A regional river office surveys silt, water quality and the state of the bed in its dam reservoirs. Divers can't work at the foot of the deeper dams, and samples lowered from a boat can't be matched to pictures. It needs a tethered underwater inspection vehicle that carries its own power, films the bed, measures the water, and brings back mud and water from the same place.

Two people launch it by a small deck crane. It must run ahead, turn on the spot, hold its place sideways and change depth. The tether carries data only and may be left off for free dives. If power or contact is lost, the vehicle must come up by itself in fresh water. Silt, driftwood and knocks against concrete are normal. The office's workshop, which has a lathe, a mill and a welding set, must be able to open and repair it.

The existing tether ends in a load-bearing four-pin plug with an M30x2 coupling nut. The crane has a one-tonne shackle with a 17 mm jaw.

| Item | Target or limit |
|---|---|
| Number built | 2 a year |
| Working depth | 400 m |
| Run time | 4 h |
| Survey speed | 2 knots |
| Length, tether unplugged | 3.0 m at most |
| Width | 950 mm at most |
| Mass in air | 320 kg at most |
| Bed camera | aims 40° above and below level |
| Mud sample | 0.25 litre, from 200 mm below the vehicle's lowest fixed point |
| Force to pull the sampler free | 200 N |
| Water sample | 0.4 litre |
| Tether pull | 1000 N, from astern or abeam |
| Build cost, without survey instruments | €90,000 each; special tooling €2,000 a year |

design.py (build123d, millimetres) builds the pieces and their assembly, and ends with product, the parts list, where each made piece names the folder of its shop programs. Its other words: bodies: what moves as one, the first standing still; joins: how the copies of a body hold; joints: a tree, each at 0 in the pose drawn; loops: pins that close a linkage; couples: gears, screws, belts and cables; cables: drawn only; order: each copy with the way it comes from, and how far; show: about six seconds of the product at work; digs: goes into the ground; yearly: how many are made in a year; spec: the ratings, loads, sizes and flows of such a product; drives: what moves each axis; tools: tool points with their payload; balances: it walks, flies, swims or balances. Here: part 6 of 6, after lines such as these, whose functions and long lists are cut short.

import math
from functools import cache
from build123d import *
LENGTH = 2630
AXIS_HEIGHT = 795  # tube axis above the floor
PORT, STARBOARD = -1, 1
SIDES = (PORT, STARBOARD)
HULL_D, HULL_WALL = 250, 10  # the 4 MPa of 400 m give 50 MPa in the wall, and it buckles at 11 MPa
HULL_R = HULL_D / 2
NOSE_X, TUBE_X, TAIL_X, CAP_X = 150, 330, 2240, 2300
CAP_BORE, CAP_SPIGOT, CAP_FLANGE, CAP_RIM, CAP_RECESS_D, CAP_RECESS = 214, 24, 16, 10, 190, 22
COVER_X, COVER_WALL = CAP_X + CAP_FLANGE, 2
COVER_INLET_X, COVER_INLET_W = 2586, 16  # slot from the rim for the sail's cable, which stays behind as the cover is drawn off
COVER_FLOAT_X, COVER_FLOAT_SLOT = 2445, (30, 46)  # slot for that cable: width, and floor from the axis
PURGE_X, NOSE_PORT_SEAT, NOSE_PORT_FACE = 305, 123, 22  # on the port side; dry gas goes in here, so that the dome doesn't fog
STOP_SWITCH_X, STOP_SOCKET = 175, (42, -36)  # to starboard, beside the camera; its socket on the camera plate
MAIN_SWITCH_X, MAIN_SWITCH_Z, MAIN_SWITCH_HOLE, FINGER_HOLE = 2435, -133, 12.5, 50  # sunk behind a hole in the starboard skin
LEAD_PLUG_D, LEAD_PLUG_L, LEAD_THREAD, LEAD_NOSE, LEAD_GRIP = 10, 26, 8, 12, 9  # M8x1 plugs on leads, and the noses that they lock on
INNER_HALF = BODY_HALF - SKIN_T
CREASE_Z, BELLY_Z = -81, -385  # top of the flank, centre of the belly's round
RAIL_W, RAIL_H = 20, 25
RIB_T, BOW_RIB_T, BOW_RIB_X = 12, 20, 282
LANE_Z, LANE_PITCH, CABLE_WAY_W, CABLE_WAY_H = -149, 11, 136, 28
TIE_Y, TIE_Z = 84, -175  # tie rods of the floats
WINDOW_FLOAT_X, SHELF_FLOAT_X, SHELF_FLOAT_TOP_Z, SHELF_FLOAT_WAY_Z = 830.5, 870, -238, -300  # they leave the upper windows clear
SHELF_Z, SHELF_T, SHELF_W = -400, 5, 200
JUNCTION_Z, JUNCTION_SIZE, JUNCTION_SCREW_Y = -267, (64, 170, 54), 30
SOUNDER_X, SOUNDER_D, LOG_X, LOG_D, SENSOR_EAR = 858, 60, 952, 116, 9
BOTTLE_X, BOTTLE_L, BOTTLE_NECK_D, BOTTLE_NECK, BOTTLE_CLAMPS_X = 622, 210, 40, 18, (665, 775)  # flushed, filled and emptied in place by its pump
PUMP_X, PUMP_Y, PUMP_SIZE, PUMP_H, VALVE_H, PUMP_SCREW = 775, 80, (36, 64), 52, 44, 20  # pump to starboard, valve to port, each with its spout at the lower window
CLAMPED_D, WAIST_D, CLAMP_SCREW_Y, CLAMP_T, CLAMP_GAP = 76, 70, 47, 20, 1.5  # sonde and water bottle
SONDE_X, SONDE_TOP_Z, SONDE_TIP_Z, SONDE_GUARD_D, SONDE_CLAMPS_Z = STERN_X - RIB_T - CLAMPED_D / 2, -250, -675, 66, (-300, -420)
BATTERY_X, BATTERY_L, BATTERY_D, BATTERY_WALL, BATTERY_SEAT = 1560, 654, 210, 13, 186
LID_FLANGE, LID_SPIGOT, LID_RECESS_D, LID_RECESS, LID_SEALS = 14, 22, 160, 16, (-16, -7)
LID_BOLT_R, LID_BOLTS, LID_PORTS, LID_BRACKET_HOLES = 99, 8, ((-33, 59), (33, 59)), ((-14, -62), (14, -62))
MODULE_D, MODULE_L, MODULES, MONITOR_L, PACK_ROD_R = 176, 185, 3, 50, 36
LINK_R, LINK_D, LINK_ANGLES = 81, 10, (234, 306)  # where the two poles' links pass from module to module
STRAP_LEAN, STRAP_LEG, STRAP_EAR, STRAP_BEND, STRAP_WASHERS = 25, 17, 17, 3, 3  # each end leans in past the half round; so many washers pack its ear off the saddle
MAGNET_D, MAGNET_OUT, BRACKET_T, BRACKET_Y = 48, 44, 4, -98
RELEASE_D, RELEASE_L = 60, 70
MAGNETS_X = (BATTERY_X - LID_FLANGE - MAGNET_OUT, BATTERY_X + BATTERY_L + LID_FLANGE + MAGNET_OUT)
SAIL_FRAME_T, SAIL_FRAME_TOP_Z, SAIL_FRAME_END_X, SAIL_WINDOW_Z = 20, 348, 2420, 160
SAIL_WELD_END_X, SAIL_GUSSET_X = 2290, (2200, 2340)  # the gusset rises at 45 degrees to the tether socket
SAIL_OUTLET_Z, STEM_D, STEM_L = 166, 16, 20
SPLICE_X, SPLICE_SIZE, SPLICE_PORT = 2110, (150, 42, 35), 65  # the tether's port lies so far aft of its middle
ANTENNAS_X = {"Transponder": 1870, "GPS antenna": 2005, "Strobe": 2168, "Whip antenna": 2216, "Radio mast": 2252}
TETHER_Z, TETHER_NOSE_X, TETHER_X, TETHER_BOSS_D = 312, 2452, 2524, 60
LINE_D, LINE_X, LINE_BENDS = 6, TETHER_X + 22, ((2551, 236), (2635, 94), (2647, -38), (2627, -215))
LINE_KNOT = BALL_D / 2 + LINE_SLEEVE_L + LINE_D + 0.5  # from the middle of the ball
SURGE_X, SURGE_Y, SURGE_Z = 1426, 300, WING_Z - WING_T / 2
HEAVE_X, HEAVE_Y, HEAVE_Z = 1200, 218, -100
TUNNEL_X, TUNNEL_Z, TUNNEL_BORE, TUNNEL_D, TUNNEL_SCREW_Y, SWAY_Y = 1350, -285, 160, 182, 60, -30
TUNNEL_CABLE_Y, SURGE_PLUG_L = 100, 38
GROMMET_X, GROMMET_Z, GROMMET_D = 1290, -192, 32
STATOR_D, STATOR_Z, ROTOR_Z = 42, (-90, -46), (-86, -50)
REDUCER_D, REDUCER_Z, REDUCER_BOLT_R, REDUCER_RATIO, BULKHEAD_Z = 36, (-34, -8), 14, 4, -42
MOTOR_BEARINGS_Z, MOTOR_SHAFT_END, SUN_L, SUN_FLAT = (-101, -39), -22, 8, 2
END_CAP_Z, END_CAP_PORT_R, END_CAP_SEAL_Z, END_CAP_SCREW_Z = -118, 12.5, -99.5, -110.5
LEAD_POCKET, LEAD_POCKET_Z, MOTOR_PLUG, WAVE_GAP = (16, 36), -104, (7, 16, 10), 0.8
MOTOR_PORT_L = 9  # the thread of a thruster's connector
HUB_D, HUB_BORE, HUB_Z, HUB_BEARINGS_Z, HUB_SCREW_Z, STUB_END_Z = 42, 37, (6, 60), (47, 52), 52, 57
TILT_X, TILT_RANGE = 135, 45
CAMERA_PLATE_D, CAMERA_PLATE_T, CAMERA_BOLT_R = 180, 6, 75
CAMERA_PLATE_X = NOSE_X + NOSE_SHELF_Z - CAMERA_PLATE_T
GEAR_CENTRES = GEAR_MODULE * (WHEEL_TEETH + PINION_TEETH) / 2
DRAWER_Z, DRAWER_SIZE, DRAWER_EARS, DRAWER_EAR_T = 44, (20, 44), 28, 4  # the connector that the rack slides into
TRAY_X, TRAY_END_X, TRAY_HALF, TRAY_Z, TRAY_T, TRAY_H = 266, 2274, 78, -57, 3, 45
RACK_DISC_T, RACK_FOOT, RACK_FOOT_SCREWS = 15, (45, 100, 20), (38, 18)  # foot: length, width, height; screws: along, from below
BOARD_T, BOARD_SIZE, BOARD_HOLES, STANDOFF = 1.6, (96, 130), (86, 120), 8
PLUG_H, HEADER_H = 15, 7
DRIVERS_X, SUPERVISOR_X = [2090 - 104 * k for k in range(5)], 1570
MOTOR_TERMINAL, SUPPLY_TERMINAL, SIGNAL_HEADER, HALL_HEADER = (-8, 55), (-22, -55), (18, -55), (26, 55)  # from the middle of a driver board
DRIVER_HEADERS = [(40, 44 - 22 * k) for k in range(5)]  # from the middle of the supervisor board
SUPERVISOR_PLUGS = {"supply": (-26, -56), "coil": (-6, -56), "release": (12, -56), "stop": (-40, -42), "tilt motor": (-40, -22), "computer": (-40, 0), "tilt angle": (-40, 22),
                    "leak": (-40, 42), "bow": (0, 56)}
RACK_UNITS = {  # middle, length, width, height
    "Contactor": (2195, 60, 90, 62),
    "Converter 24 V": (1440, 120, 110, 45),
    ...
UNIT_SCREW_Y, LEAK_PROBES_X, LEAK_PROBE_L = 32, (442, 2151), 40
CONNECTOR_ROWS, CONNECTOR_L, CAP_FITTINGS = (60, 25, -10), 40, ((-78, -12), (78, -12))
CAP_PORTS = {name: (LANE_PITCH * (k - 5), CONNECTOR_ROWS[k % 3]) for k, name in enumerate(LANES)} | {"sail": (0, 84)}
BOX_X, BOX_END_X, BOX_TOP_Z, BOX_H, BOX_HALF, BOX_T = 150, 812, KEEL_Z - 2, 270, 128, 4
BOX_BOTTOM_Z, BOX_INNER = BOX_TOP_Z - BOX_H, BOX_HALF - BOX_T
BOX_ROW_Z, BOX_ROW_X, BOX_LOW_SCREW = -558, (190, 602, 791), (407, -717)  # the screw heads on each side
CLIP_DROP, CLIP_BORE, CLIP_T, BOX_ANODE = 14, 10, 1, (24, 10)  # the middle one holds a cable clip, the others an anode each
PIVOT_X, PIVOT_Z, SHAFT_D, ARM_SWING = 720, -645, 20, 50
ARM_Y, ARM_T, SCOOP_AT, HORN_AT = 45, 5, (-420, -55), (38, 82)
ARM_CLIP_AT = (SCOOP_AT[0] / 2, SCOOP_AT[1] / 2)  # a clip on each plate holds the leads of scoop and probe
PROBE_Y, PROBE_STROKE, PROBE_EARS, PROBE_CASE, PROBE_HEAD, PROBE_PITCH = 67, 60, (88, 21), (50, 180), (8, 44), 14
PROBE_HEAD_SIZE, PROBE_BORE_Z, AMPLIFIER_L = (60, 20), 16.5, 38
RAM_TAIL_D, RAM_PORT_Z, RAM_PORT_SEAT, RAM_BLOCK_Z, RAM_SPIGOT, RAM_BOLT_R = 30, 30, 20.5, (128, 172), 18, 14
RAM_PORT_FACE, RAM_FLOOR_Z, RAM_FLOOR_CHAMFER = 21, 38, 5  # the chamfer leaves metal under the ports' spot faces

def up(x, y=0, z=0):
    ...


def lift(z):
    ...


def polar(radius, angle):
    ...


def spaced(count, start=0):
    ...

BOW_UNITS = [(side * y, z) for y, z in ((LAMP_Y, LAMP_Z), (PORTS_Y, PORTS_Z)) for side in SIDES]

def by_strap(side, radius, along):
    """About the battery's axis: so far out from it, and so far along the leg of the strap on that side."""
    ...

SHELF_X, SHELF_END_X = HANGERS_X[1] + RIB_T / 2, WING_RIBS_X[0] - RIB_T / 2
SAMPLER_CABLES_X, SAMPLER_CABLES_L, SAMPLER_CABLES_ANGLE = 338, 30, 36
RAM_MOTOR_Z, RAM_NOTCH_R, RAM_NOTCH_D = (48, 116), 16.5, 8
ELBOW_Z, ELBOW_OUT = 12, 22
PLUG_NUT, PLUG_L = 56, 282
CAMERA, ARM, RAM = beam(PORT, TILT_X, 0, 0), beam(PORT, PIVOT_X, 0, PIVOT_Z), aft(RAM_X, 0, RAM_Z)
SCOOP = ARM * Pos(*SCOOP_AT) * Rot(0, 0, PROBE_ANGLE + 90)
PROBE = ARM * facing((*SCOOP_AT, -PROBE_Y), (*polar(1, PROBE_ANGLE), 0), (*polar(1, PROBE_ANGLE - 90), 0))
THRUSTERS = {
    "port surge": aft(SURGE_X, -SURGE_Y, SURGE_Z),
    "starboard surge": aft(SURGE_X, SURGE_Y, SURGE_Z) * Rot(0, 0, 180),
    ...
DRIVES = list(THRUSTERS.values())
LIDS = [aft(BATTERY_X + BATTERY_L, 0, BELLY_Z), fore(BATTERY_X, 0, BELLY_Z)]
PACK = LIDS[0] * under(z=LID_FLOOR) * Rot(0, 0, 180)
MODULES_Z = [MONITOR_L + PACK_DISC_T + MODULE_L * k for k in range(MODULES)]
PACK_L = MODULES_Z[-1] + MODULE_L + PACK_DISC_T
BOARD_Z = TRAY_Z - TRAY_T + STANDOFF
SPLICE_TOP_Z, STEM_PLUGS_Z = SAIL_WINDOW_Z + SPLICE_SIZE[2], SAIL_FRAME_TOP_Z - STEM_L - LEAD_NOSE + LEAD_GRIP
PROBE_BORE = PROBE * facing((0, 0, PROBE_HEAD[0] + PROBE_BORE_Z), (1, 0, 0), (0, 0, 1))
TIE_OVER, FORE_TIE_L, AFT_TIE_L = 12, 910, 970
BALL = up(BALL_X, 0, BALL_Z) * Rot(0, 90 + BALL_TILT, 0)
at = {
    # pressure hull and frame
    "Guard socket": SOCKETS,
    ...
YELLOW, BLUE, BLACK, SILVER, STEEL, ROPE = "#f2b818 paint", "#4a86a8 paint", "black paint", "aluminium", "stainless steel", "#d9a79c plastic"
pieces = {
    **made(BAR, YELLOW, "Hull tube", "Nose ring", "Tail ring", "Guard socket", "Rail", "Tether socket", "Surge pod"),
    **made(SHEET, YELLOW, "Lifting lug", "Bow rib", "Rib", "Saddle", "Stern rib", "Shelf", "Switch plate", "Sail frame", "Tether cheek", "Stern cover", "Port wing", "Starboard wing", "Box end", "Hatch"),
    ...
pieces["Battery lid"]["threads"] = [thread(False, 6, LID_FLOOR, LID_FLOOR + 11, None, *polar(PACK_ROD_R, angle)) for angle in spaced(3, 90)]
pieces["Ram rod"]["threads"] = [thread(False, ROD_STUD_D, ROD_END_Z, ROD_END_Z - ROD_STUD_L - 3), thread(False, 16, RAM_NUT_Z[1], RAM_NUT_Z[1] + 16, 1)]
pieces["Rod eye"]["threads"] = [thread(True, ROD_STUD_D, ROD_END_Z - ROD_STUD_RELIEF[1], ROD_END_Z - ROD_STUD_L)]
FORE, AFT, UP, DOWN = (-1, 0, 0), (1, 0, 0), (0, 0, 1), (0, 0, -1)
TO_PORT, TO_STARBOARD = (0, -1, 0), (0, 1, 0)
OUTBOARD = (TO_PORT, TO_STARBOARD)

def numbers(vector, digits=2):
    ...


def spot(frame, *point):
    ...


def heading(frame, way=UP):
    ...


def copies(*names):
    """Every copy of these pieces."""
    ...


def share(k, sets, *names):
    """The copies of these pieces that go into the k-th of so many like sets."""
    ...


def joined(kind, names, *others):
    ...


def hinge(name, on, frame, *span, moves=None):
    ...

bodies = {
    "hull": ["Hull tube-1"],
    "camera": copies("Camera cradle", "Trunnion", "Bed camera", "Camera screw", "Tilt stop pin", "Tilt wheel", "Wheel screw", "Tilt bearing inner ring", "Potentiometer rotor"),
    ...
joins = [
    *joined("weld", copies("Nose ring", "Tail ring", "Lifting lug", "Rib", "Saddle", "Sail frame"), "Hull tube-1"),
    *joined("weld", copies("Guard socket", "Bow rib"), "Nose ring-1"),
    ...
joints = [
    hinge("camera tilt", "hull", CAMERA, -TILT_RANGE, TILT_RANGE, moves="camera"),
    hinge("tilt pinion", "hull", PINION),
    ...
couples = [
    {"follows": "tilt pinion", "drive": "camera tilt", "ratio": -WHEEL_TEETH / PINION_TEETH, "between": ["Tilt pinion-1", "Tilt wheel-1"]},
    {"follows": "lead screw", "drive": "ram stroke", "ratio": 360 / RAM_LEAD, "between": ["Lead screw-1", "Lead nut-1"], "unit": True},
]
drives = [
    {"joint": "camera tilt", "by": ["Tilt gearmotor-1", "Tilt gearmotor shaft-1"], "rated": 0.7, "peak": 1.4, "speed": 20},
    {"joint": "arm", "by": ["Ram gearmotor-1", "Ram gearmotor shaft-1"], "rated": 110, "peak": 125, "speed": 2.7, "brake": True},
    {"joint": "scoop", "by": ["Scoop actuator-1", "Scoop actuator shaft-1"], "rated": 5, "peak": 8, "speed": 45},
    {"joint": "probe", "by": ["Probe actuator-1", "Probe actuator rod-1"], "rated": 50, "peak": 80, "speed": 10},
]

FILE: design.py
for k, (name, frame) in enumerate(THRUSTERS.items()):
    n, blades = k + 1, f"{name.capitalize()} propeller-1"
    bodies[f"{name} propeller"] = [blades, *share(k, 5, "Propeller hub", "Outer magnet ring", "PTFE ring", "Hub bearing outer ring", "Propeller screw",
                                                  "Inner magnet ring", "Coupling rotor", "Rotor screw", "Reducer carrier")]
    bodies[f"{name} motor"] = share(k, 5, "Motor shaft", "Motor rotor", "Reducer sun", "Motor bearing inner ring")
    joins += [[f"{a}-{n}", f"{b}-{n}", kind] for a, b, kind in (
        ("Motor stator", "Motor housing", "glue"), ("Motor rotor", "Motor shaft", "glue"), ("Reducer sun", "Motor shaft", "glue"), ("Inner magnet ring", "Coupling rotor", "glue"),
        ("Motor plug", "Motor cap", "glue"), ("Wave washer", "Motor cap", "press"),
        ("Outer magnet ring", "Propeller hub", "glue"), ("PTFE ring", "Propeller hub", "press"), ("Inner magnet ring", "Outer magnet ring", "magnet"))]  # the rings don't touch: one drives the other through the can
    joins += joined("press", share(k, 5, "Motor bearing inner ring"), f"Motor shaft-{n}")
    joints += [hinge(f"{name} propeller", "hull", frame * lift(HUB_BEARINGS_Z[1])), hinge(f"{name} motor", "hull", frame * lift(MOTOR_BEARINGS_Z[1]))]
    couples.append({"follows": f"{name} motor", "drive": f"{name} propeller", "ratio": REDUCER_RATIO, "between": [f"Reducer sun-{n}", f"Reducer carrier-{n}"], "unit": True})
    drives.append({"joint": f"{name} propeller", "by": [f"Motor stator-{n}", f"Motor rotor-{n}"], "rated": 1.4, "peak": 2.8, "speed": 9600 if name == "sway" else 10800})

# ---------------------------------------------------------------- order of assembly


def put(names, way=None, travel=0):
    return {"put": names, **({"from": list(way), "travel": travel} if way else {})}


def fit(names, travel, way=UP):
    """Steps for copies that each come in along their own axis."""
    ways = {}
    for copy in names:
        name, number = copy.rsplit("-", 1)
        ways.setdefault(tuple(heading(at[name][int(number) - 1], way)), []).append(copy)
    return [put(group, direction, travel) for direction, group in ways.items()]


def one_by_one(names, way, travel):
    return [put([name], way, travel) for name in names]


def built(name, way, travel, *steps):
    """Built aside, then put in as one."""
    return [{"group": name, "steps": list(steps)}, put([f"@{name}"], way, travel)]


def rings(bearing, number):
    return [f"{bearing} inner ring-{number}", f"{bearing} outer ring-{number}"]


def thruster_steps(k):
    """From the bare housing to the propeller."""
    name, frame = list(THRUSTERS.items())[k]
    front, rear = heading(frame), heading(frame, DOWN)
    plug = copies("Surge connector", "Thruster elbow")[k]

    def own(*names):
        return share(k, 5, *names)

    return [
        put(own("Motor housing")), put(rings("Motor bearing", 2 * k + 2), front, 45),
        *built(f"{name} rotor", rear, 100, put(own("Motor shaft")), put(own("Motor rotor"), rear, 60), put(rings("Motor bearing", 2 * k + 1), rear, 20)),  # pressed on with the shaft on an anvil
        put(own("Reducer sun"), front, 35), put(own("Reducer case", "Reducer carrier"), front, 40), put(own("Reducer screw"), rear, 90),
        put(own("Motor stator", "Hall ring"), rear, 70),
        *built(f"{name} motor cap", rear, 25, put(own("Motor cap")), put([plug], rear, 15), put(own("Motor cap seal"), front, 16), put(own("Motor plug", "Wave washer"), front, 12)),
        *fit(own("Motor cap screw"), 12),
        *built(f"{name} coupling", front, 32, put(own("Coupling rotor")), put(own("Inner magnet ring"), front, 35)), *fit(own("Rotor screw"), 12),
        *built(f"{name} can", front, 52, put(own("Sealing can")), put(own("Can seal"), rear, 8)),
        put([["Surge spider-1", "Surge spider-2", "Heave spider-1", "Heave spider-2", "Sway spider-1"][k]], front, 60), put(own("Can screw"), front, 30),
        *built(f"{name} hub", front, 56, put(own("Propeller hub")), put(own("Outer magnet ring"), rear, 40), put(own("PTFE ring"), rear, 8),
               put(rings("Hub bearing", 2 * k + 1), front, 16), put(rings("Hub bearing", 2 * k + 2), front, 12)),
        put(own("Hub washer"), front, 8), put(own("Hub screw"), front, 12),
        put([f"{name.capitalize()} propeller-1"], front, 50), *fit(own("Propeller screw"), 12),
    ]


def wing_steps(k):
    """One wing with its two thrusters, and its guard rail."""
    n, side, out = k + 1, ("port", "starboard")[k], OUTBOARD[k]
    return [
        *built(f"{side} wing", out, 20, put([f"{side.capitalize()} wing-1"]), put([f"Surge pod-{n}"], out, 20), put([f"Heave collar-{n}"], DOWN, 20), *fit(share(k, 2, "Collar screw"), 30),
               *built(f"{side} heave thruster", UP, 80, *thruster_steps(k + 2), put([f"Heave duct-{n}"], UP, 100), *fit(share(k, 2, "Heave duct screw"), 25)),
               *fit([f"Pinch screw-{n + 4}"], 40),
               *built(f"{side} surge thruster", AFT, 140, *thruster_steps(k), put([f"Surge duct-{n}"], AFT, 110), *fit(share(k, 2, "Surge duct screw"), 40),
                      put([f"Exit ring-{n}"], AFT, 20), *fit(share(k, 2, "Exit ring screw"), 16)),
               *fit(copies("Pinch screw")[2 * k:2 * k + 2], 40)),
        put(share(k, 2, "Wing screw"), out, 30), put([f"Stay spacer-{n}"], out, 10),
        *built(f"{side} guard rail", out, 160, put([f"Guard rail-{n}"]), put([f"Rail foot-{2 * n - 1}"], DOWN, 10), put([f"Rail foot-{2 * n}"], OUTBOARD[1 - k], 10)),
        put([f"Rail screw-{n}"], UP, 16), put([f"Rail stay screw-{n}"], out, 25),
    ]


frame_steps = [
    put(["Hull tube-1"]), put(["Nose ring-1"], FORE, 15), put(["Tail ring-1"], AFT, 15), *fit(copies("Guard socket"), 20, AFT),
    put(copies("Lifting lug", "Sail frame"), UP, 20), put(copies("Bow rib", "Rib", "Saddle"), DOWN, 50), *fit(["Rail-1"], 30), *fit(["Rail-2"], 30, DOWN),
    put(["Stern rib-1"], DOWN, 40), put(["Shelf-1"], DOWN, 120), *fit(copies("Tether cheek"), 15), put(["Tether socket-1"], AFT, 15), put(["Switch plate-1"], TO_PORT, 15),
    *built("bail", UP, 50, put(["Bail-1"]), put(copies("Bail eye"), DOWN, 20)), *fit(copies("Bail bolt"), 60), *fit(copies("Bail nut"), 25),
]
camera_steps = [
    *built("camera head", FORE, 80,
           put(["Camera cradle-1"]), *fit(copies("Trunnion"), 12), put(["Tilt stop pin-1"], TO_STARBOARD, 12), put(["Tilt wheel-1"], TO_PORT, 30), *fit(copies("Wheel screw"), 16),
           put(["Bed camera-1"], UP, 45), *fit(copies("Camera screw"), 16),
           *built("drive cheek", TO_PORT, 30, put(["Tilt cheek-1"]), put(rings("Tilt bearing", 1), TO_STARBOARD, 10), put(copies("Tilt gearmotor", "Tilt gearmotor shaft"), TO_PORT, 30),
                  *fit(copies("Tilt motor screw"), 16), put(["Tilt pinion-1"], TO_STARBOARD, 20), *fit(["Pinion screw-1"], 10)),
           *built("idle cheek", TO_STARBOARD, 25, put(["Tilt cheek-2"]), put(rings("Tilt bearing", 2), TO_PORT, 10)),
           put(copies("Potentiometer", "Potentiometer rotor"), TO_STARBOARD, 15), *fit(copies("Potentiometer screw"), 12),
           put(["Camera plate-1"], AFT, 10), *fit(copies("Cheek screw"), 20), put(["Drawer socket-1"], AFT, 10), *fit(share(0, 2, "Drawer screw"), 14), put(["Stop socket-1"], FORE, 10)),
    *fit(copies("Camera plate screw"), 80),
    *fit(["Stop switch-1"], 16), *fit(["Stop plug-1"], 12),  # the plug goes in through the switch's port, and is mated through the open nose once the switch is tight
    put(["Dome seal-1"], FORE, 100), put(["Dome-1"], FORE, 100), put(["Dome retainer-1"], FORE, 125), *fit(copies("Dome screw"), 35),
    put(copies("Guard hoop"), FORE, 160), *fit(copies("Guard screw", "Purge plug"), 16),
]
rack_steps = [
    put(["Cap dowel-1"], AFT, 15),
    *built("rack", AFT, CAP_X - TRAY_X + 30,
           put(["End cap-1"]), put(["Cap seal-2"], FORE, 20), put(["Cap seal-1"], FORE, 12), put([*copies("Cap connector", "Thruster connector", "Bow connector", "Sail connector", "Depth sensor"), "Battery connector-4", "Vent plug-1"], AFT, 16),
           put(["Rack foot-2"], FORE, 30), *fit(copies("Rack foot screw"), 60),
           *built("tray", DOWN, 70, put(["Rack tray-1"]), put(copies("Standoff"), DOWN, 12), put(copies("Leak probe", "Rack runner"), DOWN, 10), *fit(copies("Runner screw"), 16),
                  *built("rack end", UP, 60, put(["Rack disc-1"]), put(["Rack foot-1"], AFT, 10), *fit(copies("Rack disc screw"), 65),
                         put(["Drawer plug-1"], FORE, 10), *fit(share(1, 2, "Drawer screw"), 14)),
                  *fit(copies("Tray screw")[:2], 16)),
           *fit(copies("Tray screw")[2:4], 16), put(copies(*RACK_UNITS), UP, 60), *fit(copies("Tray screw")[4:], 16),
           put(copies("Driver board", "Supervisor board"), UP, 60), *fit(copies("Board screw"), 50)),
    *fit(copies("Cap screw"), 45),
]
float_steps = [
    *built("tunnel", DOWN, 330, *thruster_steps(4), put(["Tunnel-1"], TO_PORT, 240), *fit(copies("Tunnel spider screw"), 25)),
    *fit(copies("Tunnel screw"), 25),
    put(["Junction box-1"], TO_PORT, 220), *fit(copies("Junction screw"), 35),
    *one_by_one([*copies("Full float", "Keel float"), *copies("Top float")[3:]], DOWN, 420),
    *[{"put": [name], "path": [[0, 0, -22], [0, -260, 0]]} for name in [*copies("Top float")[:3], "Window float-1"]], put(["Shelf float-1"], TO_PORT, 260),
    *[put(share(k, 2, "Float sleeve", "Window sleeve"), way, 50) for k, way in enumerate(OUTBOARD)], *[put(copies("Float pad")[k::2], way, 50) for k, way in enumerate(OUTBOARD)],
    put(copies("Fore tie rod"), FORE, FORE_TIE_L + 120), put(copies("Aft tie rod"), AFT, AFT_TIE_L + 220), put(copies("Tie washer"), AFT, 20), *fit(copies("Tie nut"), 25),
    put(["Sonde float-1"], TO_PORT, 70), put(["Sonde float-2"], TO_STARBOARD, 70),
]

battery_steps = [
    *built("battery", DOWN, 260,
           put(["Battery tube-1"]), put(["Saddle liner-1"], FORE, 220), put(["Saddle liner-2"], AFT, 200), put(["Battery strap-1"], FORE, 220), put(["Battery strap-2"], AFT, 200),
           *built("cell pack", AFT, PACK_L + 40, put(["Battery lid-1"]), put(["Lid seal-2"], FORE, 20), put(["Lid seal-1"], FORE, 12), put(copies("Pack rod"), FORE, 35),
                  *one_by_one(["Cell monitor-1", "Pack disc-1", *copies("Battery module"), "Pack disc-2"], FORE, PACK_L + 25), *fit(copies("Pack washer"), 20), *fit(copies("Pack nut"), 20)),
           *built("fore lid", FORE, 30, put(["Battery lid-2"]), put(["Lid seal-4"], AFT, 20), put(["Lid seal-3"], AFT, 12)),
           *fit([*copies("Lid screw"), *copies("Battery connector")[:3], "Vent plug-2"], 30), *fit(copies("Magnet bracket"), 10), *fit(copies("Bracket screw"), 16),
           put(copies("Release magnet"), DOWN, 10), *fit(copies("Magnet screw"), 16),
           put(["Release unit-1"], FORE, 10), *fit(copies("Anode")[4:], 10), *fit(copies("Release unit screw", "Lid anode screw"), 30)),
    *[put(share(k, STRAP_WASHERS, "Strap washer")[n::2], numbers((0, *by_strap(side, 1, 0)), 4), 30) for k in range(STRAP_WASHERS) for n, side in enumerate(SIDES)],
    *fit(copies("Strap screw"), 25), put(["Main switch-1"], TO_STARBOARD, 16), put(["Main switch nut-1"], TO_PORT, 16),
]
instrument_steps = [
    put(copies("Lamp", "Microscope camera", "Obstacle sounder"), FORE, 20), *fit(copies("Bow unit screw"), 20),
    *built("bottle", TO_PORT, 180, put(["Water bottle-1"]), put(copies("Instrument clamp")[:2], UP, 90)), *fit(copies("Bottle clamp screw"), 30),
    put(["Sample pump-1"], TO_STARBOARD, 60), put(["Sample valve-1"], TO_PORT, 60), *fit(copies("Pump screw"), 16),
    put([*copies("Terrain sounder", "Doppler log"), *copies("Anode")[:4]], DOWN, 110), *fit(copies("Keel sensor screw", "Anode screw"), 25),
    *built("sonde", DOWN, 320, put(copies("Water sonde", "Sonde guard")), put(copies("Instrument clamp")[2:], FORE, 90)), *fit(copies("Sonde clamp screw"), 35),
]
cover_steps = [
    put(["Fore skin-1"], DOWN, 440), put(["Aft skin-1"], DOWN, 620),
    *fit(copies("Skin screw", "Grommet"), 20), put(["Edge trim-1"], DOWN, 20),
    *[step for name in copies("Trim weight") for step in fit([name], 10)], *fit(copies("Bow trim screw", "Trim screw"), 45),
    put(["Bow cover-1"], FORE, 200), *fit(copies("Bow washer"), 5), *fit(copies("Bow screw"), 20),
    *built("fairing", AFT, 160, put(["Stern fairing-1"]), *one_by_one(copies("Fairing float"), FORE, 130)), *fit(copies("Fairing washer"), 140), *fit(copies("Fairing screw"), 140), put(["Drop weight-1"], DOWN, 20),
    *built("stern cover", AFT, LENGTH - COVER_X, put(["Stern cover-1"]), put(["Cover float-1"], FORE, 320), put(["Cover grommet-1"], UP, 40),
           *fit(copies("Keeper"), 10), *fit(copies("Keeper screw"), 14), *fit(copies("Keeper nut"), 10)),
    *[{"put": [name], "path": [[4, 0, 0], numbers(Vector(heading(place)) * 15)]} for name, place in zip(copies("Latch"), at["Latch"])], *fit(copies("Latch screw"), 14),
]
sail_steps = [
    put(copies(*ANTENNAS_X), UP, 40), put(["Tether receptacle-1"], AFT, 20), put(["Cable splice-1"], TO_PORT, 40),
    *fit(copies("Antenna plug", "Sail plug"), 12),  # mated after the stems and the receptacle are screwed home, so that no lead is twisted
    *built("port sail", TO_PORT, 60, put(["Port sail half-1"]), put(["Sail float-1"], TO_STARBOARD, 30)),
    *built("starboard sail", TO_STARBOARD, 60, put(["Starboard sail half-1"]), put(["Sail float-2"], TO_PORT, 30)),
    *fit(copies("Sail washer"), 5), *fit(copies("Sail screw", "Sail top screw"), 30), put(copies("Tether plug", "Tether boot"), AFT, 25),
]
ram_steps = [
    put(["Ram block-1"]), put(["Ram seal-1"], FORE, 10), put(["Ram seal-2"], AFT, 10), put(rings("Ram bearing", 2), FORE, 45), put(rings("Ram bearing", 1), FORE, 45),
    put(copies("Lead screw", "Lead nut"), AFT, 35), put(["Bearing nut-1"], FORE, 40), put(["Ram spacer-1"], FORE, 40),
    *built("ram motor", FORE, 40, put(copies("Ram gearmotor", "Ram gearmotor shaft")), put(["Ram coupling-1"], AFT, 20), *fit(["Coupling screw-1"], 10)),
    *fit(copies("Ram motor screw"), 65), put(["Ram rod-1"], AFT, 25),
    *built("ram tube", AFT, 260, put(["Ram tube-1"]), put(["Limit switches-1"], FORE, 120), put(["Rod seal-1"], FORE, 125), put(["Rod seal-2"], AFT, 25), put(["Rod scraper-1"], AFT, 12)),
    *built("rod eye", AFT, 15, put(["Rod eye-1"]), put(["Horn bush-1"], TO_PORT, 20)),
    *built("ram can", FORE, 110, put(["Ram can-1"]), *fit(["Elbow connector-1"], 12)), *fit(copies("Ram screw", "Compensator"), 12),
]
arm_steps = [
    put(["Arm plate-1"]), put(copies("Arm tube", "Scoop hood"), TO_STARBOARD, 10), put(["Arm plate-2"], TO_STARBOARD, 10), *fit(copies("Pivot bush"), 12), *fit(copies("Scoop bush"), 8),
    *built("scoop", heading(SCOOP, (0, 1, 0)), 130, put(["Scoop shell-1"]), put(["Scoop drive cheek-1"], TO_PORT, 10), put(["Scoop idle cheek-1"], TO_STARBOARD, 10)),
    put(copies("Scoop wiper"), heading(SCOOP, (0, 1, 0)), 15), put(["Scoop pin-1"], TO_STARBOARD, 20), put(["Scoop pin screw-1"], TO_STARBOARD, 25), put(["Scoop pin nut-1"], TO_PORT, 12),
    put(copies("Scoop actuator", "Scoop actuator shaft"), TO_PORT, 20), *fit(copies("Scoop drive screw"), 14),
    *built("probe", TO_STARBOARD, 30, put(copies("Probe actuator", "Probe actuator rod")), put(["Probe head-1"], heading(PROBE, DOWN), 12),
           put(["Probe amplifier-1", "Elbow connector-2"], heading(PROBE_BORE), 55), *fit(copies("Electrode"), 16)),
    *fit(copies("Probe drive screw"), 14), *fit(["Cable clip-3", "Cable clip-4"], 10), *fit(copies("Arm clip screw"), 14),
]
sampler_steps = [
    *fit(copies("Hanger spacer"), 20),
    *built("sampler", DOWN, 120,
           put(["Sampler box-1"]), put(["Box end-1"], AFT, 15), *fit(copies("Hatch nut"), 10),
           *fit([*copies("Box anode"), "Cable clip-1", "Cable clip-2"], 10), *fit(copies("Box anode screw", "Clip screw"), 20), *fit(copies("Clip nut"), 14),
           *built("mud arm", DOWN, 290, *arm_steps, *built("ram", UP, 60, *ram_steps), put(copies("Horn sleeve"), UP, 40),
                  put(["Horn pin-1"], TO_PORT, 105), put(["Horn washer-1"], TO_STARBOARD, 5), *fit(["Horn screw-1"], 16),
                  put(copies("Cross shaft"), TO_PORT, 260), *fit(copies("Ram sleeve"), 115)),
           *fit(copies("Shaft screw"), 25), put(copies("Skid"), DOWN, 40), put(copies("Hanger"), UP, 30), *fit(copies("Skid screw", "Hanger screw"), 25), *fit(copies("Hanger nut"), 12),
           *fit(copies("Hatch"), 10), *fit(copies("Hatch bar"), 10), *fit(copies("Hatch bar screw", "Hatch screw"), 20)),
    *fit(copies("Hanger bolt"), 40),
]
order = [*frame_steps, *camera_steps, *rack_steps, *float_steps, *battery_steps, *instrument_steps, *sail_steps, *cover_steps, *wing_steps(0), *wing_steps(1), *sampler_steps,
         {"put": ["Float line-1"], "in_place": "tied"}, *[{"put": [name], "along": "Float line-1"} for name in ("Line sleeve-2", "Ball float-1", "Line sleeve-1")]]

# ---------------------------------------------------------------- cables, in hull sizes but for the tether, the line and the sail's lead


def cable(d, *corners, finish="black rubber"):
    """Straight from corner to corner, with bends of 3.5 diameters; a body's name starts a run that is fast to that body."""
    runs, through = [["hull"]], []
    for corner in corners:
        if isinstance(corner, str):
            runs.append([corner])
        else:
            runs[-1].append(Vector(corner) + (0, 0, AXIS_HEIGHT))
    for body, *points in (run for run in runs if len(run) > 1):
        ways = [(b - a).normalized() for a, b in zip(points, points[1:])]
        stations = [(points[0], ways[0])]
        for point, before, after in zip(points[1:], ways, ways[1:]):
            half, radius = math.radians(before.get_angle(after)) / 2, 3.5 * d
            cut = radius * math.tan(half)
            crown = [(point + (after - before).normalized() * radius * (1 / math.cos(half) - 1), (before + after).normalized())] if half > 0.3 else []
            stations += [(point - before * cut, before), *crown, (point + after * cut, after)]
        stations.append((points[-1], ways[-1]))
        through += [[body, numbers(point), numbers(way, 3)] for k, (point, way) in enumerate(stations) if k == 0 or (point - stations[k - 1][0]).length > 1]
    return {"d": d, "finish": finish, "through": through}


def within(frame, *points):
    """Places in a piece's sizes, as hull sizes."""
    return [(frame * Pos(*point)).position - (0, 0, AXIS_HEIGHT) for point in points]


def lane(name):
    return CAP_PORTS[name][0]


def from_cap(name):
    """From its plug under the stern cover, down through the cover's slot into its lane."""
    y, z = CAP_PORTS[name]
    return (PLUGS_X, y, z), (SONDE_X, y, z), (SONDE_X, y, LANE_Z)


def surge_lead(name, side):
    x, y = GROMMET_X + 6, side * (SURGE_Y - END_CAP_PORT_R)
    tip = SURGE_X + END_CAP_Z - SURGE_PLUG_L
    return cable(8, *from_cap(name), (x, lane(name), LANE_Z), (x, side * 85, GROMMET_Z), (x, side * 160, GROMMET_Z), (tip - 24, side * 232, GROMMET_Z - 14),
                 (tip - 52, y, SURGE_Z), (tip, y, SURGE_Z))


def heave_lead(name, side):
    x, z = GROMMET_X - 6, HEAVE_Z + END_CAP_Z - ELBOW_Z
    return cable(8, *from_cap(name), (x, lane(name), LANE_Z), (x, side * 80, GROMMET_Z), (x, side * 138, GROMMET_Z), (x, side * 176, z), (x, side * HEAVE_Y, z),
                 (HEAVE_X - END_CAP_PORT_R + ELBOW_OUT, side * HEAVE_Y, z))


def pump_lead(side, height):
    """From the junction box to the bottle's pump or valve."""
    x, y, end = DESCENT_X - 12, side * 3 * LANE_PITCH, (PUMP_X + 22, side * PUMP_Y)
    return cable(5, (JUNCTION_X, y, JUNCTION_TOP_Z), (JUNCTION_X, y, LANE_Z), (x, y, LANE_Z), (x, y, SHELF_FLOAT_WAY_Z), (SHELF_FLOAT_X - 20, y, SHELF_FLOAT_WAY_Z),
                 (*end, SHELF_FLOAT_WAY_Z - 18), (*end, SHELF_Z + height))


def arm_lead(d, side, y, rise, *rest):
    """From the junction box through the clip on the sampler box's wall, in a free half turn behind the arm's pivot, and through the clip on the arm."""
    top, z, clip = BOX_TOP_Z - 22, PIVOT_Z + ARM_LOOP_R, (side * (BOX_INNER - CLIP_T - CLIP_BORE / 2), BOX_ROW_Z - CLIP_DROP + rise)
    arm_x, arm_clip = PIVOT_X + ARM_CLIP_AT[0], (side * (ARM_Y + ARM_T + CLIP_T + CLIP_BORE / 2), PIVOT_Z + ARM_CLIP_AT[1] - CLIP_DROP + rise)
    return cable(d, (SAMPLER_CABLES_X, side * y / 3, JUNCTION_Z - JUNCTION_SIZE[2] / 2), (SAMPLER_CABLES_X, side * y / 3, top), (SAMPLER_CABLES_X + 40, side * y, top),
                 (BOX_ROW_X[1] - 30, *clip), (BOX_ROW_X[1] + 22, *clip), (PIVOT_X - 40, side * y, z), (PIVOT_X, side * y, z), "arm", (PIVOT_X, side * y, PIVOT_Z - ARM_LOOP_R),
                 (arm_x + 22, *arm_clip), (arm_x - 22, *arm_clip), *rest)


def ram_lead(x, radius, corners, *rest):
    """From the ram's connector, with its slack coiled behind the gearmotor: long enough to be soldered with the can off."""
    coil = [(*polar(radius, 270 + 45 * k), RAM_FLOOR_Z + 3 + k / 4) for k in range(corners)]
    return to_rack(1.5, "ram", *within(RAM, (x, RAM_PORT_SEAT - MOTOR_PORT_L, RAM_PORT_Z), (x, 4, RAM_PORT_Z), (x - 2.5, -2, RAM_FLOOR_Z + 2), *coil, *rest))


def module_link(k, angle, finish):
    """One pole of the k-th battery module, to the module before it or to the monitor."""
    z, way, cell = MODULES_Z[k], polar(LINK_R, angle), polar(LINK_R - 3, angle + 5.5)
    start = [(*cell, z - 24), (*way, z - 16)] if k else [(*polar(48, angle), MONITOR_L / 2), (*way, MONITOR_L / 2)]
    return cable(4, *within(PACK, *start, (*way, z + 16), (*cell, z + 24)), finish=finish)


def stator_leads(frame):
    """Three phase wires of 1.5 mm2 and the Hall lead, from the plug in the motor cap round the ring pocket to the stator: long enough to be plugged with the cap off."""
    leads = []
    for radius, rise, corners in ((11.5, 1.5, 5), (14.5, 1.5, 5), (11.5, 4.5, 4), (14.5, 4.5, 4)):
        z = LEAD_POCKET_Z + rise
        turn = [(*polar(radius + 1, 67.5 + 45 * k), z) for k in range(corners)]
        leads.append(to_rack(2.2, *within(frame, (radius - 0.5, MOTOR_PLUG[1] / 2, z), *turn, (*polar(radius + 2.5, 67.5 + 45 * corners), STATOR_Z[0] - 3))))
    return leads


def leak_lead(x):
    """Up through the tray, and along its wall to the supervisor."""
    plug, y, z = terminal(SUPERVISOR_X, SUPERVISOR_PLUGS["leak"]), TRAY_HALF - 7, TRAY_Z + 9
    return to_rack(2, (x, 0, TRAY_Z - TRAY_T), (x, 0, z), (x, y, z), (plug[0], y, z), (plug[0], y, z + 28), (*plug[:2], z + 28), plug)


def top_of(name, along=0, y=0):
    x, _, _, height = RACK_UNITS[name]
    return x + along, y, TRAY_Z + height


def terminal(board_x, place, height=HEADER_H):
    return board_x + place[0], place[1], BOARD_Z + BOARD_T + height


def over(d, start, end, z, finish="grey plastic"):
    """Up from one terminal, along the rack at that height, and down to another."""
    return cable(d, start, (*start[:2], z), (*end[:2], z), end, finish=finish)


def inboard(d, port, end, z, thread=12):
    """From the back of a connector in the end cap, along the rack at that height, and down to a terminal."""
    y, port_z = port
    rise = [(CAP_X - 12, y, port_z), (CAP_X - 62, y, z)] if port_z != z else []
    return cable(d, (PORTS_BACK_X - 0.8 * (thread - 12), y, port_z), *rise, (end[0] + 60, y, z), (*end[:2], z), end, finish="grey plastic")


def to_rack(d, *corners):
    return cable(d, *corners, finish="grey plastic")


PLUGS_X, PORTS_BACK_X = CAP_X + CAP_FLANGE + CAP_RIM + CONNECTOR_L, CAP_X + CAP_FLANGE + CAP_RIM - 11
JUNCTION_X, JUNCTION_TOP_Z = BOW_RIB_X + BOW_RIB_T + JUNCTION_SIZE[0] / 2, JUNCTION_Z + JUNCTION_SIZE[2] / 2
DESCENT_X, ARM_LOOP_R = SHELF_END_X - 18, 38
BATTERY_PLUG = (BATTERY_X + BATTERY_L + LID_FLANGE + CONNECTOR_L, LID_PORTS[0][0], BELLY_Z + LID_PORTS[0][1])
SPLICE_ENDS = (SPLICE_X - SPLICE_SIZE[0] / 2, SPLICE_X + SPLICE_SIZE[0] / 2)
STEMS_Z, TETHER_LEAD_DROP = STEM_PLUGS_Z - LEAD_PLUG_L, 67
INLET_X, KEEL_LEAD, LEAK_Z = COVER_INLET_X - 14, (57, -484), TRAY_Z - TRAY_T - LEAK_PROBE_L
BOTTLE_Z, RELEASE_LEADS_X, SWITCH_LANE_Y = SHELF_Z + CLAMPED_D / 2, MAGNETS_X[0] - 20, 63
SAIL_LEADS = (*[top_of("Radio and GPS receiver", 40, y) for y in (-8, 2, 12)], top_of("Computer", 15, -24), top_of("Sonar processor", 30, -32))  # three coax, the tether's pair, the transponder's two
SOCKET_LEADS_X, PLUG_LEADS_X, DRAWER_FOOT_Z = CAMERA_PLATE_X + CAMERA_PLATE_T + 11, TRAY_X - RACK_DISC_T - 7, DRAWER_Z - DRAWER_SIZE[0] / 2
TILT_LEADS = (("tilt motor", PORT, TILT_X + GEAR_CENTRES, 76), ("tilt angle", STARBOARD, TILT_X, 55))
LINE_SPLICE, LINE_END = (3180, 0, -500), (3520, 0, -323)
HOOK, HOOK_L, HOOK_W = up(3350, 0, -502) * Rot(0, -35, 0), 68, 30

wet_cables = [
    *[lead(f"{name} {kind}", side) for kind, lead in (("surge", surge_lead), ("heave", heave_lead)) for name, side in (("port", PORT), ("starboard", STARBOARD))],
    cable(8, *from_cap("sway"), (TUNNEL_X + 45, lane("sway"), LANE_Z), (TUNNEL_X, TUNNEL_CABLE_Y, LANE_Z), (TUNNEL_X, TUNNEL_CABLE_Y, TUNNEL_Z + END_CAP_PORT_R + ELBOW_OUT)),
    cable(10, *from_cap("battery")[:2], (SONDE_X, lane("battery"), LANE_Z + 18), (BATTERY_PLUG[0] + 35, lane("battery"), LANE_Z + 18), (BATTERY_PLUG[0] + 35, *BATTERY_PLUG[1:]), BATTERY_PLUG),
    cable(5, (MAIN_SWITCH_X, INNER_HALF - RAIL_W - 12, MAIN_SWITCH_Z), (MAIN_SWITCH_X, SWITCH_LANE_Y, MAIN_SWITCH_Z), (BATTERY_PLUG[0] + 35, SWITCH_LANE_Y, MAIN_SWITCH_Z),
          (BATTERY_PLUG[0] + 35, SWITCH_LANE_Y, TIE_Z), (BATTERY_PLUG[0] + 35, LID_PORTS[1][0], BATTERY_PLUG[2]), (BATTERY_PLUG[0], LID_PORTS[1][0], BATTERY_PLUG[2])),
    cable(4, *within(LIDS[1] * lift(LID_FLANGE), (*LID_PORTS[0], CONNECTOR_L), (*LID_PORTS[0], CONNECTOR_L + 18), (*polar(RELEASE_D / 2, 120), CONNECTOR_L + 18))),
    cable(4, (RELEASE_LEADS_X, 0, BELLY_Z - RELEASE_D / 2), (RELEASE_LEADS_X, 0, BELLY_Z + BRACKET_Y)),
    cable(4, (RELEASE_LEADS_X, RELEASE_D / 4, BELLY_Z - 26), (RELEASE_LEADS_X, *KEEL_LEAD), (MAGNETS_X[1], *KEEL_LEAD), (MAGNETS_X[1], MAGNET_D / 2, KEEL_LEAD[1] - 4)),
    cable(10, *from_cap("bow"), (JUNCTION_X, lane("bow"), LANE_Z), (JUNCTION_X, lane("bow"), JUNCTION_TOP_Z)),
    cable(7, *from_cap("sounder"), (DESCENT_X, lane("sounder"), LANE_Z), (DESCENT_X, lane("sounder"), SHELF_FLOAT_WAY_Z + 5), (SOUNDER_X, 0, SHELF_FLOAT_WAY_Z + 5), (SOUNDER_X, 0, SHELF_Z + 25)),
    cable(7, *from_cap("log"), (DESCENT_X, lane("log"), LANE_Z), (DESCENT_X, lane("log"), -325), (LOG_X, 0, -325), (LOG_X, 0, SHELF_Z + 25)),
    cable(7, *from_cap("sonde")[:2], (SONDE_X, 0, SONDE_TOP_Z + 34)),
    pump_lead(STARBOARD, PUMP_H), pump_lead(PORT, VALVE_H),
    cable(6, (BOTTLE_X + 9, 14, BOTTLE_Z - 14), (BOTTLE_X + 9, PUMP_Y, BOTTLE_Z - 14), (PUMP_X - PUMP_SIZE[1] / 2, PUMP_Y, BOTTLE_Z - 14), finish="white plastic"),  # the bottle's two hoses
    cable(6, (BOTTLE_X + BOTTLE_L, -10, BOTTLE_Z + 11), (BOTTLE_X + BOTTLE_L + 24, -10, BOTTLE_Z + 11), (BOTTLE_X + BOTTLE_L + 24, -PUMP_Y, BOTTLE_Z - 18),
          (PUMP_X + PUMP_SIZE[1] / 2, -PUMP_Y, BOTTLE_Z - 18), finish="white plastic"),
    cable(6, *from_cap("microscope"), *[(JUNCTION_X + 16, y, z) for y, z in ((lane("microscope"), LANE_Z), (lane("microscope"), -192), (-100, -215), (-100, -310), BOW_UNITS[2])], (BOW_RIB_X, *BOW_UNITS[2])),
    *[cable(6, (BOW_RIB_X, y, z), (JUNCTION_X, y, z), (JUNCTION_X, y, JUNCTION_Z + math.copysign(JUNCTION_SIZE[2] / 2, z - JUNCTION_Z))) for y, z in (*BOW_UNITS[:2], BOW_UNITS[3])],
    cable(6, (SAMPLER_CABLES_X, 0, JUNCTION_Z - JUNCTION_SIZE[2] / 2), (SAMPLER_CABLES_X, 0, BOX_TOP_Z + 2), "ram",
          *within(at["Elbow connector"][0], (ELBOW_OUT + 8, 0, ELBOW_Z), (ELBOW_OUT, 0, ELBOW_Z))),
    arm_lead(5, PORT, 67, 0, *within(ARM * Pos(*SCOOP_AT), (70, 0, 67), (22, 0, 67))),
    arm_lead(5, STARBOARD, PROBE_Y, 2, *within(PROBE, (0, 0, PROBE_CASE[1] + 34), (0, 0, PROBE_CASE[1]))),
    arm_lead(4, STARBOARD, PROBE_Y + 20, -2.5, *within(PROBE, (150, 0, 100), (130, 0, 75), (95, 0, 75)),  # the bight gives the probe's stroke
             "probe", *within(at["Elbow connector"][1], (ELBOW_OUT + 14, 0, ELBOW_Z), (ELBOW_OUT, 0, ELBOW_Z))),
    *[cable(5, (ANTENNAS_X[name], 0, STEMS_Z), (ANTENNAS_X[name], 0, z), (SPLICE_ENDS[0], 0, z)) for name, z in (("Transponder", SAIL_WINDOW_Z + 12), ("GPS antenna", SAIL_WINDOW_Z + 24))],
    *[cable(5, (ANTENNAS_X[name], 0, STEMS_Z), (ANTENNAS_X[name], 0, z), (SPLICE_X + along, 0, z), (SPLICE_X + along, 0, SPLICE_TOP_Z)) for name, z, along in (("Whip antenna", 274, 15), ("Radio mast", 260, 40))],
    cable(5, (TETHER_X - 15, 0, TETHER_Z), (SAIL_GUSSET_X[1] - 15, 0, TETHER_Z), (SAIL_GUSSET_X[1] - 15 - TETHER_LEAD_DROP, 0, TETHER_Z - TETHER_LEAD_DROP),
          (SPLICE_X + SPLICE_PORT, 0, TETHER_Z - TETHER_LEAD_DROP), *within(at["Sail plug"][1], (0, 0, LEAD_PLUG_L))),
    cable(9, (SPLICE_ENDS[1], 16, SAIL_OUTLET_Z + 8), (2365, 16, SAIL_OUTLET_Z), (2415, 0, SAIL_OUTLET_Z), (2466, 0, SAIL_OUTLET_Z), (INLET_X, 0, 112), (INLET_X, 0, 54),
          (COVER_FLOAT_X - 25, *CAP_PORTS["sail"]), (PLUGS_X, *CAP_PORTS["sail"])),
    cable(14, (TETHER_X + PLUG_L, 0, TETHER_Z), (2850, 0, 300), (2940, 0, 217), (3155, 0, -8), (3384, 0, -219), LINE_END, (3835, 0, -522), finish="#e8542a plastic"),
    # The line goes on to a taped splice and a snap hook, whose lanyard is seized to the tether
    cable(LINE_D, *within(BALL, (0, 0, LINE_KNOT + LINE_D + 0.5), (0, 0, LINE_KNOT + 20)), (2974, 0, -449), LINE_SPLICE, finish=ROPE),
    cable(10, LINE_SPLICE, (3260, 0, -508), *within(HOOK, (0, 0, 0))),
    cable(4, *within(HOOK, (0, 0, 0), (0, 0, HOOK_W / 2), (HOOK_L, 0, HOOK_W / 2), (HOOK_L, 0, -HOOK_W / 2), (0, 0, -HOOK_W / 2), (0, 0, 0.5)), finish="chrome"),
    cable(3, *within(HOOK, (HOOK_L, 0, 0)), LINE_END),
]
dry_cables = [
    *[to_rack(5.5, *within(frame, (END_CAP_PORT_R, 0, END_CAP_Z + MOTOR_PORT_L), (END_CAP_PORT_R, 0, LEAD_POCKET_Z))) for frame in DRIVES],
    *[lead for frame in DRIVES for lead in stator_leads(frame)],
    to_rack(4, "probe", *within(PROBE_BORE, (0, 0, PROBE_HEAD_SIZE[0] / 2 - 9), (0, 0, AMPLIFIER_L / 2))),
    *[ram_lead(x, radius, 15, (*polar(radius, 225), RAM_MOTOR_Z[0])) for x, radius in ((1, 10.5), (-1, 12.5))],
    ram_lead(-3, 14.5, 11, (10, 16, RAM_MOTOR_Z[0] - 3), (0, 19, RAM_MOTOR_Z[0] - 3), (0, 19, RAM_MOTOR_Z[1] + 2), (0, RAM_BOLT_R, RAM_MOTOR_Z[1] + 9),
             (0, RAM_BOLT_R, RAM_BLOCK_Z[1] + 1.5), (0, 18, RAM_BLOCK_Z[1] + 6), (0, 18, RAM_BLOCK_Z[1] + 8)),
    *[to_rack(6, *within(LIDS[0], (*port, 3), (*port, -32), (port[0] * 0.7, port[1] * 0.7, -32))) for port in LID_PORTS],
    to_rack(3, *within(LIDS[1], (*LID_PORTS[0], 3), (*LID_PORTS[0], -14), (0, 76, -21), (0, 90, -31), (0, 90, 32 - BATTERY_L), (0, 48, 32 - BATTERY_L))),
    *[module_link(k, angle, finish) for angle, finish in zip(LINK_ANGLES, ("red plastic", "black plastic")) for k in range(MODULES)],
    to_rack(8, (PORTS_BACK_X, *CAP_PORTS["battery"]), (top_of("Contactor")[0] + RACK_UNITS["Contactor"][1] / 2, *CAP_PORTS["battery"])),
    *[inboard(d, (y, z + rise), terminal(x, place, height), max(z, 36) + rise)
      for name, x in zip(("sway", "starboard heave", "starboard surge", "port heave", "port surge"), DRIVERS_X) for y, z in [CAP_PORTS[name]]
      for d, rise, place, height in ((5, 1.6, MOTOR_TERMINAL, PLUG_H), (3, -2.6, HALL_HEADER, HEADER_H))],
    *[over(5, top_of("Contactor", -18, 12 * k - 32), terminal(x, SUPPLY_TERMINAL, PLUG_H), (29, 24, 44, 50, 60)[k], "red plastic") for k, x in enumerate(DRIVERS_X)],
    *[over(3, terminal(x, SIGNAL_HEADER), terminal(SUPERVISOR_X, place), -24 + 4 * k) for k, (x, place) in enumerate(zip(DRIVERS_X[::-1], DRIVER_HEADERS))],
    *[over(4, top_of("Contactor", 18, y), top_of(name, 20, y), z, "red plastic") for name, y, z in (("Converter 24 V", -6, 70), ("Converter 12 V", -14, 82), ("Converter 5 V", 6, 82))],
    over(3, top_of("Contactor", 0, 20), terminal(SUPERVISOR_X, SUPERVISOR_PLUGS["coil"]), 18),
    over(4, top_of("Converter 24 V", 45, -30), terminal(SUPERVISOR_X, SUPERVISOR_PLUGS["supply"], PLUG_H), 6, "red plastic"),
    over(4, top_of("Computer", 70, 30), terminal(SUPERVISOR_X, SUPERVISOR_PLUGS["computer"]), 68),
    inboard(7, CAP_PORTS["bow"], terminal(SUPERVISOR_X, SUPERVISOR_PLUGS["bow"]), 70, 16),
    over(3, top_of("Contactor", 0, -20), terminal(SUPERVISOR_X, SUPERVISOR_PLUGS["release"]), 54),
    *[over(4, top_of(source, -20, y), top_of(name, 0, y), z, "red plastic") for source, name, y, z in (
        ("Converter 5 V", "Computer", -12, 64), ("Converter 24 V", "Sonar processor", -20, 70), ("Converter 12 V", "Video recorder", -28, 64),
        ("Converter 12 V", "Radio and GPS receiver", -36, 70), ("Converter 12 V", "Attitude sensor", -42, 64))],
    *[over(4, top_of("Computer", -60, y), top_of(name, 25, y), z) for name, y, z in (
        ("Video recorder", 18, 64), ("Sonar processor", 26, 70), ("Radio and GPS receiver", 34, 64), ("Attitude sensor", 40, 70))],
    inboard(4, CAP_PORTS["sounder"], top_of("Sonar processor", 50, -10), 88), inboard(4, CAP_PORTS["log"], top_of("Sonar processor", 50, 18), 88),
    *[inboard(3, (y, CAP_PORTS["sail"][1] + z), end, CAP_PORTS["sail"][1] + z + 12, 16) for end, angle in zip(SAIL_LEADS, spaced(5, 18)) for y, z in [polar(4, angle)]],
    inboard(4, CAP_PORTS["microscope"], top_of("Video recorder", 60, 45), 82), inboard(4, CAP_PORTS["sonde"], top_of("Computer", 40, 0), 76),
    inboard(3, CAP_FITTINGS[0], top_of("Computer", 60, -55), 62),
    *map(leak_lead, LEAK_PROBES_X),
    cable(2, (LEAK_PROBES_X[0], 0, LEAK_Z), *[(x, 0, HULL_WALL - HULL_R + 1.1) for x in LEAK_PROBES_X], (LEAK_PROBES_X[1], 0, LEAK_Z), finish="yellow plastic"),  # sensing cable, slack on the tube's floor
    # The nose's leads end in the drawer connector, so that the rack comes out without opening the dome.
    to_rack(4, "camera", (TILT_X + 25, 0, 0), (TILT_X + 30, 0, 0), "hull", (CAMERA_PLATE_X - 4, 0, -14), (SOCKET_LEADS_X, 0, -14), (SOCKET_LEADS_X, 0, DRAWER_FOOT_Z)),
    *[to_rack(3, (x, side * y, 11), (x, side * y, 38), (TILT_X + GEAR_CENTRES + 8, side * 14, 38), (CAMERA_PLATE_X - 9, side * 14, 14), (SOCKET_LEADS_X, side * 14, 14), (SOCKET_LEADS_X, side * 14, DRAWER_FOOT_Z))
      for _, side, x, y in TILT_LEADS],
    to_rack(3, (STOP_SWITCH_X, NOSE_PORT_SEAT - 12, 0), (STOP_SWITCH_X, 80, 0), *within(at["Stop plug"][0], (0, 0, LEAD_PLUG_L + 16), (0, 0, LEAD_PLUG_L))),
    to_rack(2.5, (CAMERA_PLATE_X + CAMERA_PLATE_T, *STOP_SOCKET), (SOCKET_LEADS_X, *STOP_SOCKET), (SOCKET_LEADS_X, 36, DRAWER_Z), (SOCKET_LEADS_X, DRAWER_SIZE[1] / 2, DRAWER_Z)),
    to_rack(3, (PLUG_LEADS_X, -19, DRAWER_FOOT_Z), (PLUG_LEADS_X, -19, 0), (TRAY_X + 15, -19, 0), (TRAY_X + 65, -88, 0), (SUPERVISOR_X - 70, -88, 0),
            (*terminal(SUPERVISOR_X, SUPERVISOR_PLUGS["stop"])[:2], 0), terminal(SUPERVISOR_X, SUPERVISOR_PLUGS["stop"])),
    to_rack(4, (PLUG_LEADS_X, 0, DRAWER_FOOT_Z), (PLUG_LEADS_X, 0, 0), (TRAY_X + 15, 0, 0), (TRAY_X + 60, 0, 58), top_of("Video recorder", -60)[:2] + (58,), top_of("Video recorder", -60)),
    *[to_rack(3, (PLUG_LEADS_X, side * 14, DRAWER_FOOT_Z), (PLUG_LEADS_X, side * 14, 12), (TRAY_X + 15, side * 14, 12),
              (TRAY_X + 50, side * 72, 20), (SUPERVISOR_X - 90, side * 72, 20), (*terminal(SUPERVISOR_X, SUPERVISOR_PLUGS[plug])[:2], 20), terminal(SUPERVISOR_X, SUPERVISOR_PLUGS[plug]))
      for plug, side, *_ in TILT_LEADS],
]

product = {
    "name": "Environmental survey robot",
    "yearly": 2,

    "pieces": pieces,
    "bodies": bodies,
    "joins": joins,
    "joints": joints,
    "loops": [{"between": ["ram rod", "arm"], "at": spot(ARM, *HORN_AT, 0), "axis": heading(ARM)}],
    "couples": couples,
    "drives": drives,
    "tools": [{"on": "Scoop shell-1", "at": spot(SCOOP, 0, 0, 0), "payload_kg": 1}],
    # It displaces 274 l and weighs 272 kg with paint, cables and 97.5 l of foam at 0.3 g/cm3: 2 kg of lift in fresh water, of which it loses under 1 kg at 400 m,
    # so it always rises by itself; the drop weight gives 5.8 kg more.
    # Its buoyancy centre lies 58 above its mass centre. The trim weights set level and lift, about 1 degree and 0.2 kg a plate. Sea water takes a drop weight 7 kg heavier.
    "balances": True,  # it swims; ashore it hangs on its bail or lies in a trolley
    "digs": [*bodies["scoop"], *bodies["probe"], *bodies["arm"]],  # in soft silt: hovering, the hull presses them in with some 25 N; the ram's strength is for a landing and for pulling out
    # Supply rails
    #   48 V, 40 A: three battery modules in parallel, through the monitor's main fuse, its solid-state main switch with precharge, and the battery cable to the contactor's fuse block.
    #     The rotary switch behind the starboard skin works that main switch: off, nothing outside the battery housing is live. The battery cable's plug under the stern cover takes the charger.
    #     Behind the contact: five driver boards, 7 A each and 12 A peak, 36 A together at most; each feeds one thruster's three phases and reads its Hall ring through one eight-core cable.
    #       A comparator holds each to 12 A, and stops it at 100 C; its own 15 A fuse lies under the 16 A of its terminals, the 20 A of the phase pins, and their wires of 1.5 mm2.
    #     Before the contact: the three converters, each on a fuse of its own.
    #   24 V, 12 A: sonar processor, with sounder, log and transponder on its fused ports, and supervisor board, which has a fuse for each branch:
    #     logic 0.5 A; stop switch and contactor's coil 0.5 A; two lamps 5 A, faded in through a choke; obstacle sounder, electrode amplifier and bottle valve 1 A;
    #     the bridges of ram (held to its motor's 1.25 A), scoop, probe, bottle pump and tilt motor 4 A; the 5 V of the potentiometers 0.1 A.
    #     The bow cable takes these to the junction box, and brings back three potentiometers, each of the ram's two limit switches, and the RS-485 pair of sounder and amplifier.
    #     The supervisor also reads the tilt potentiometer and the leak probes, and talks to the computer over RS-232.
    #   12 V, 8 A: video recorder, which feeds the bed camera through the drawer connector and the microscope camera through a cable of its own, each with its video pair;
    #     radio, with a coax to each of three antennas; attitude sensor; through the computer's ports, sonde and depth sensor.
    #   5 V, 10 A: computer, with the tether's modem, which has its own pair in the sail's cable.
    #   24 V of the release unit's own cells: both release coils. Armed by depth, it drops the weight when the supervisor's heartbeat, which comes through the battery cable,
    #     stops for a minute (leak, flat battery, blown fuse, or the pilot's order), when its timer runs out, or below 420 m.
    # The stop switch lies in series with the contactor's coil, and holds on the transistor that feeds the bridges, so it cuts every drive.
    "cables": [*wet_cables, *dry_cables],
    "order": order,
    "show": [
        {"move": {"port surge propeller": -720, "starboard surge propeller": 720, "camera tilt": -TILT_RANGE / 2}, "seconds": 1.2, "steady": True},
        {"move": {"sway propeller": 720, "port heave propeller": 720, "starboard heave propeller": -720, "camera tilt": TILT_RANGE}, "seconds": 1.2, "steady": True},
        {"move": {"arm": ARM_SWING}, "seconds": 1.2},
        {"move": {"probe": PROBE_STROKE}, "seconds": 0.6},
        {"move": {"scoop": 180, "probe": 0}, "seconds": 0.9},
        {"move": {"arm": 0, "port heave propeller": 0, "starboard heave propeller": 0, "camera tilt": 0}, "seconds": 1.2},
    ],
    "spec": {
        "grams": 280000, "volts": 48, "watts": 650, "run_hours": 4,
        "loads": [{"on": "Bail-1", "newtons": 2750, "way": UP}, *[{"on": "Tether socket-1", "newtons": 1000, "way": way} for way in (AFT, TO_PORT)]],
    },
}
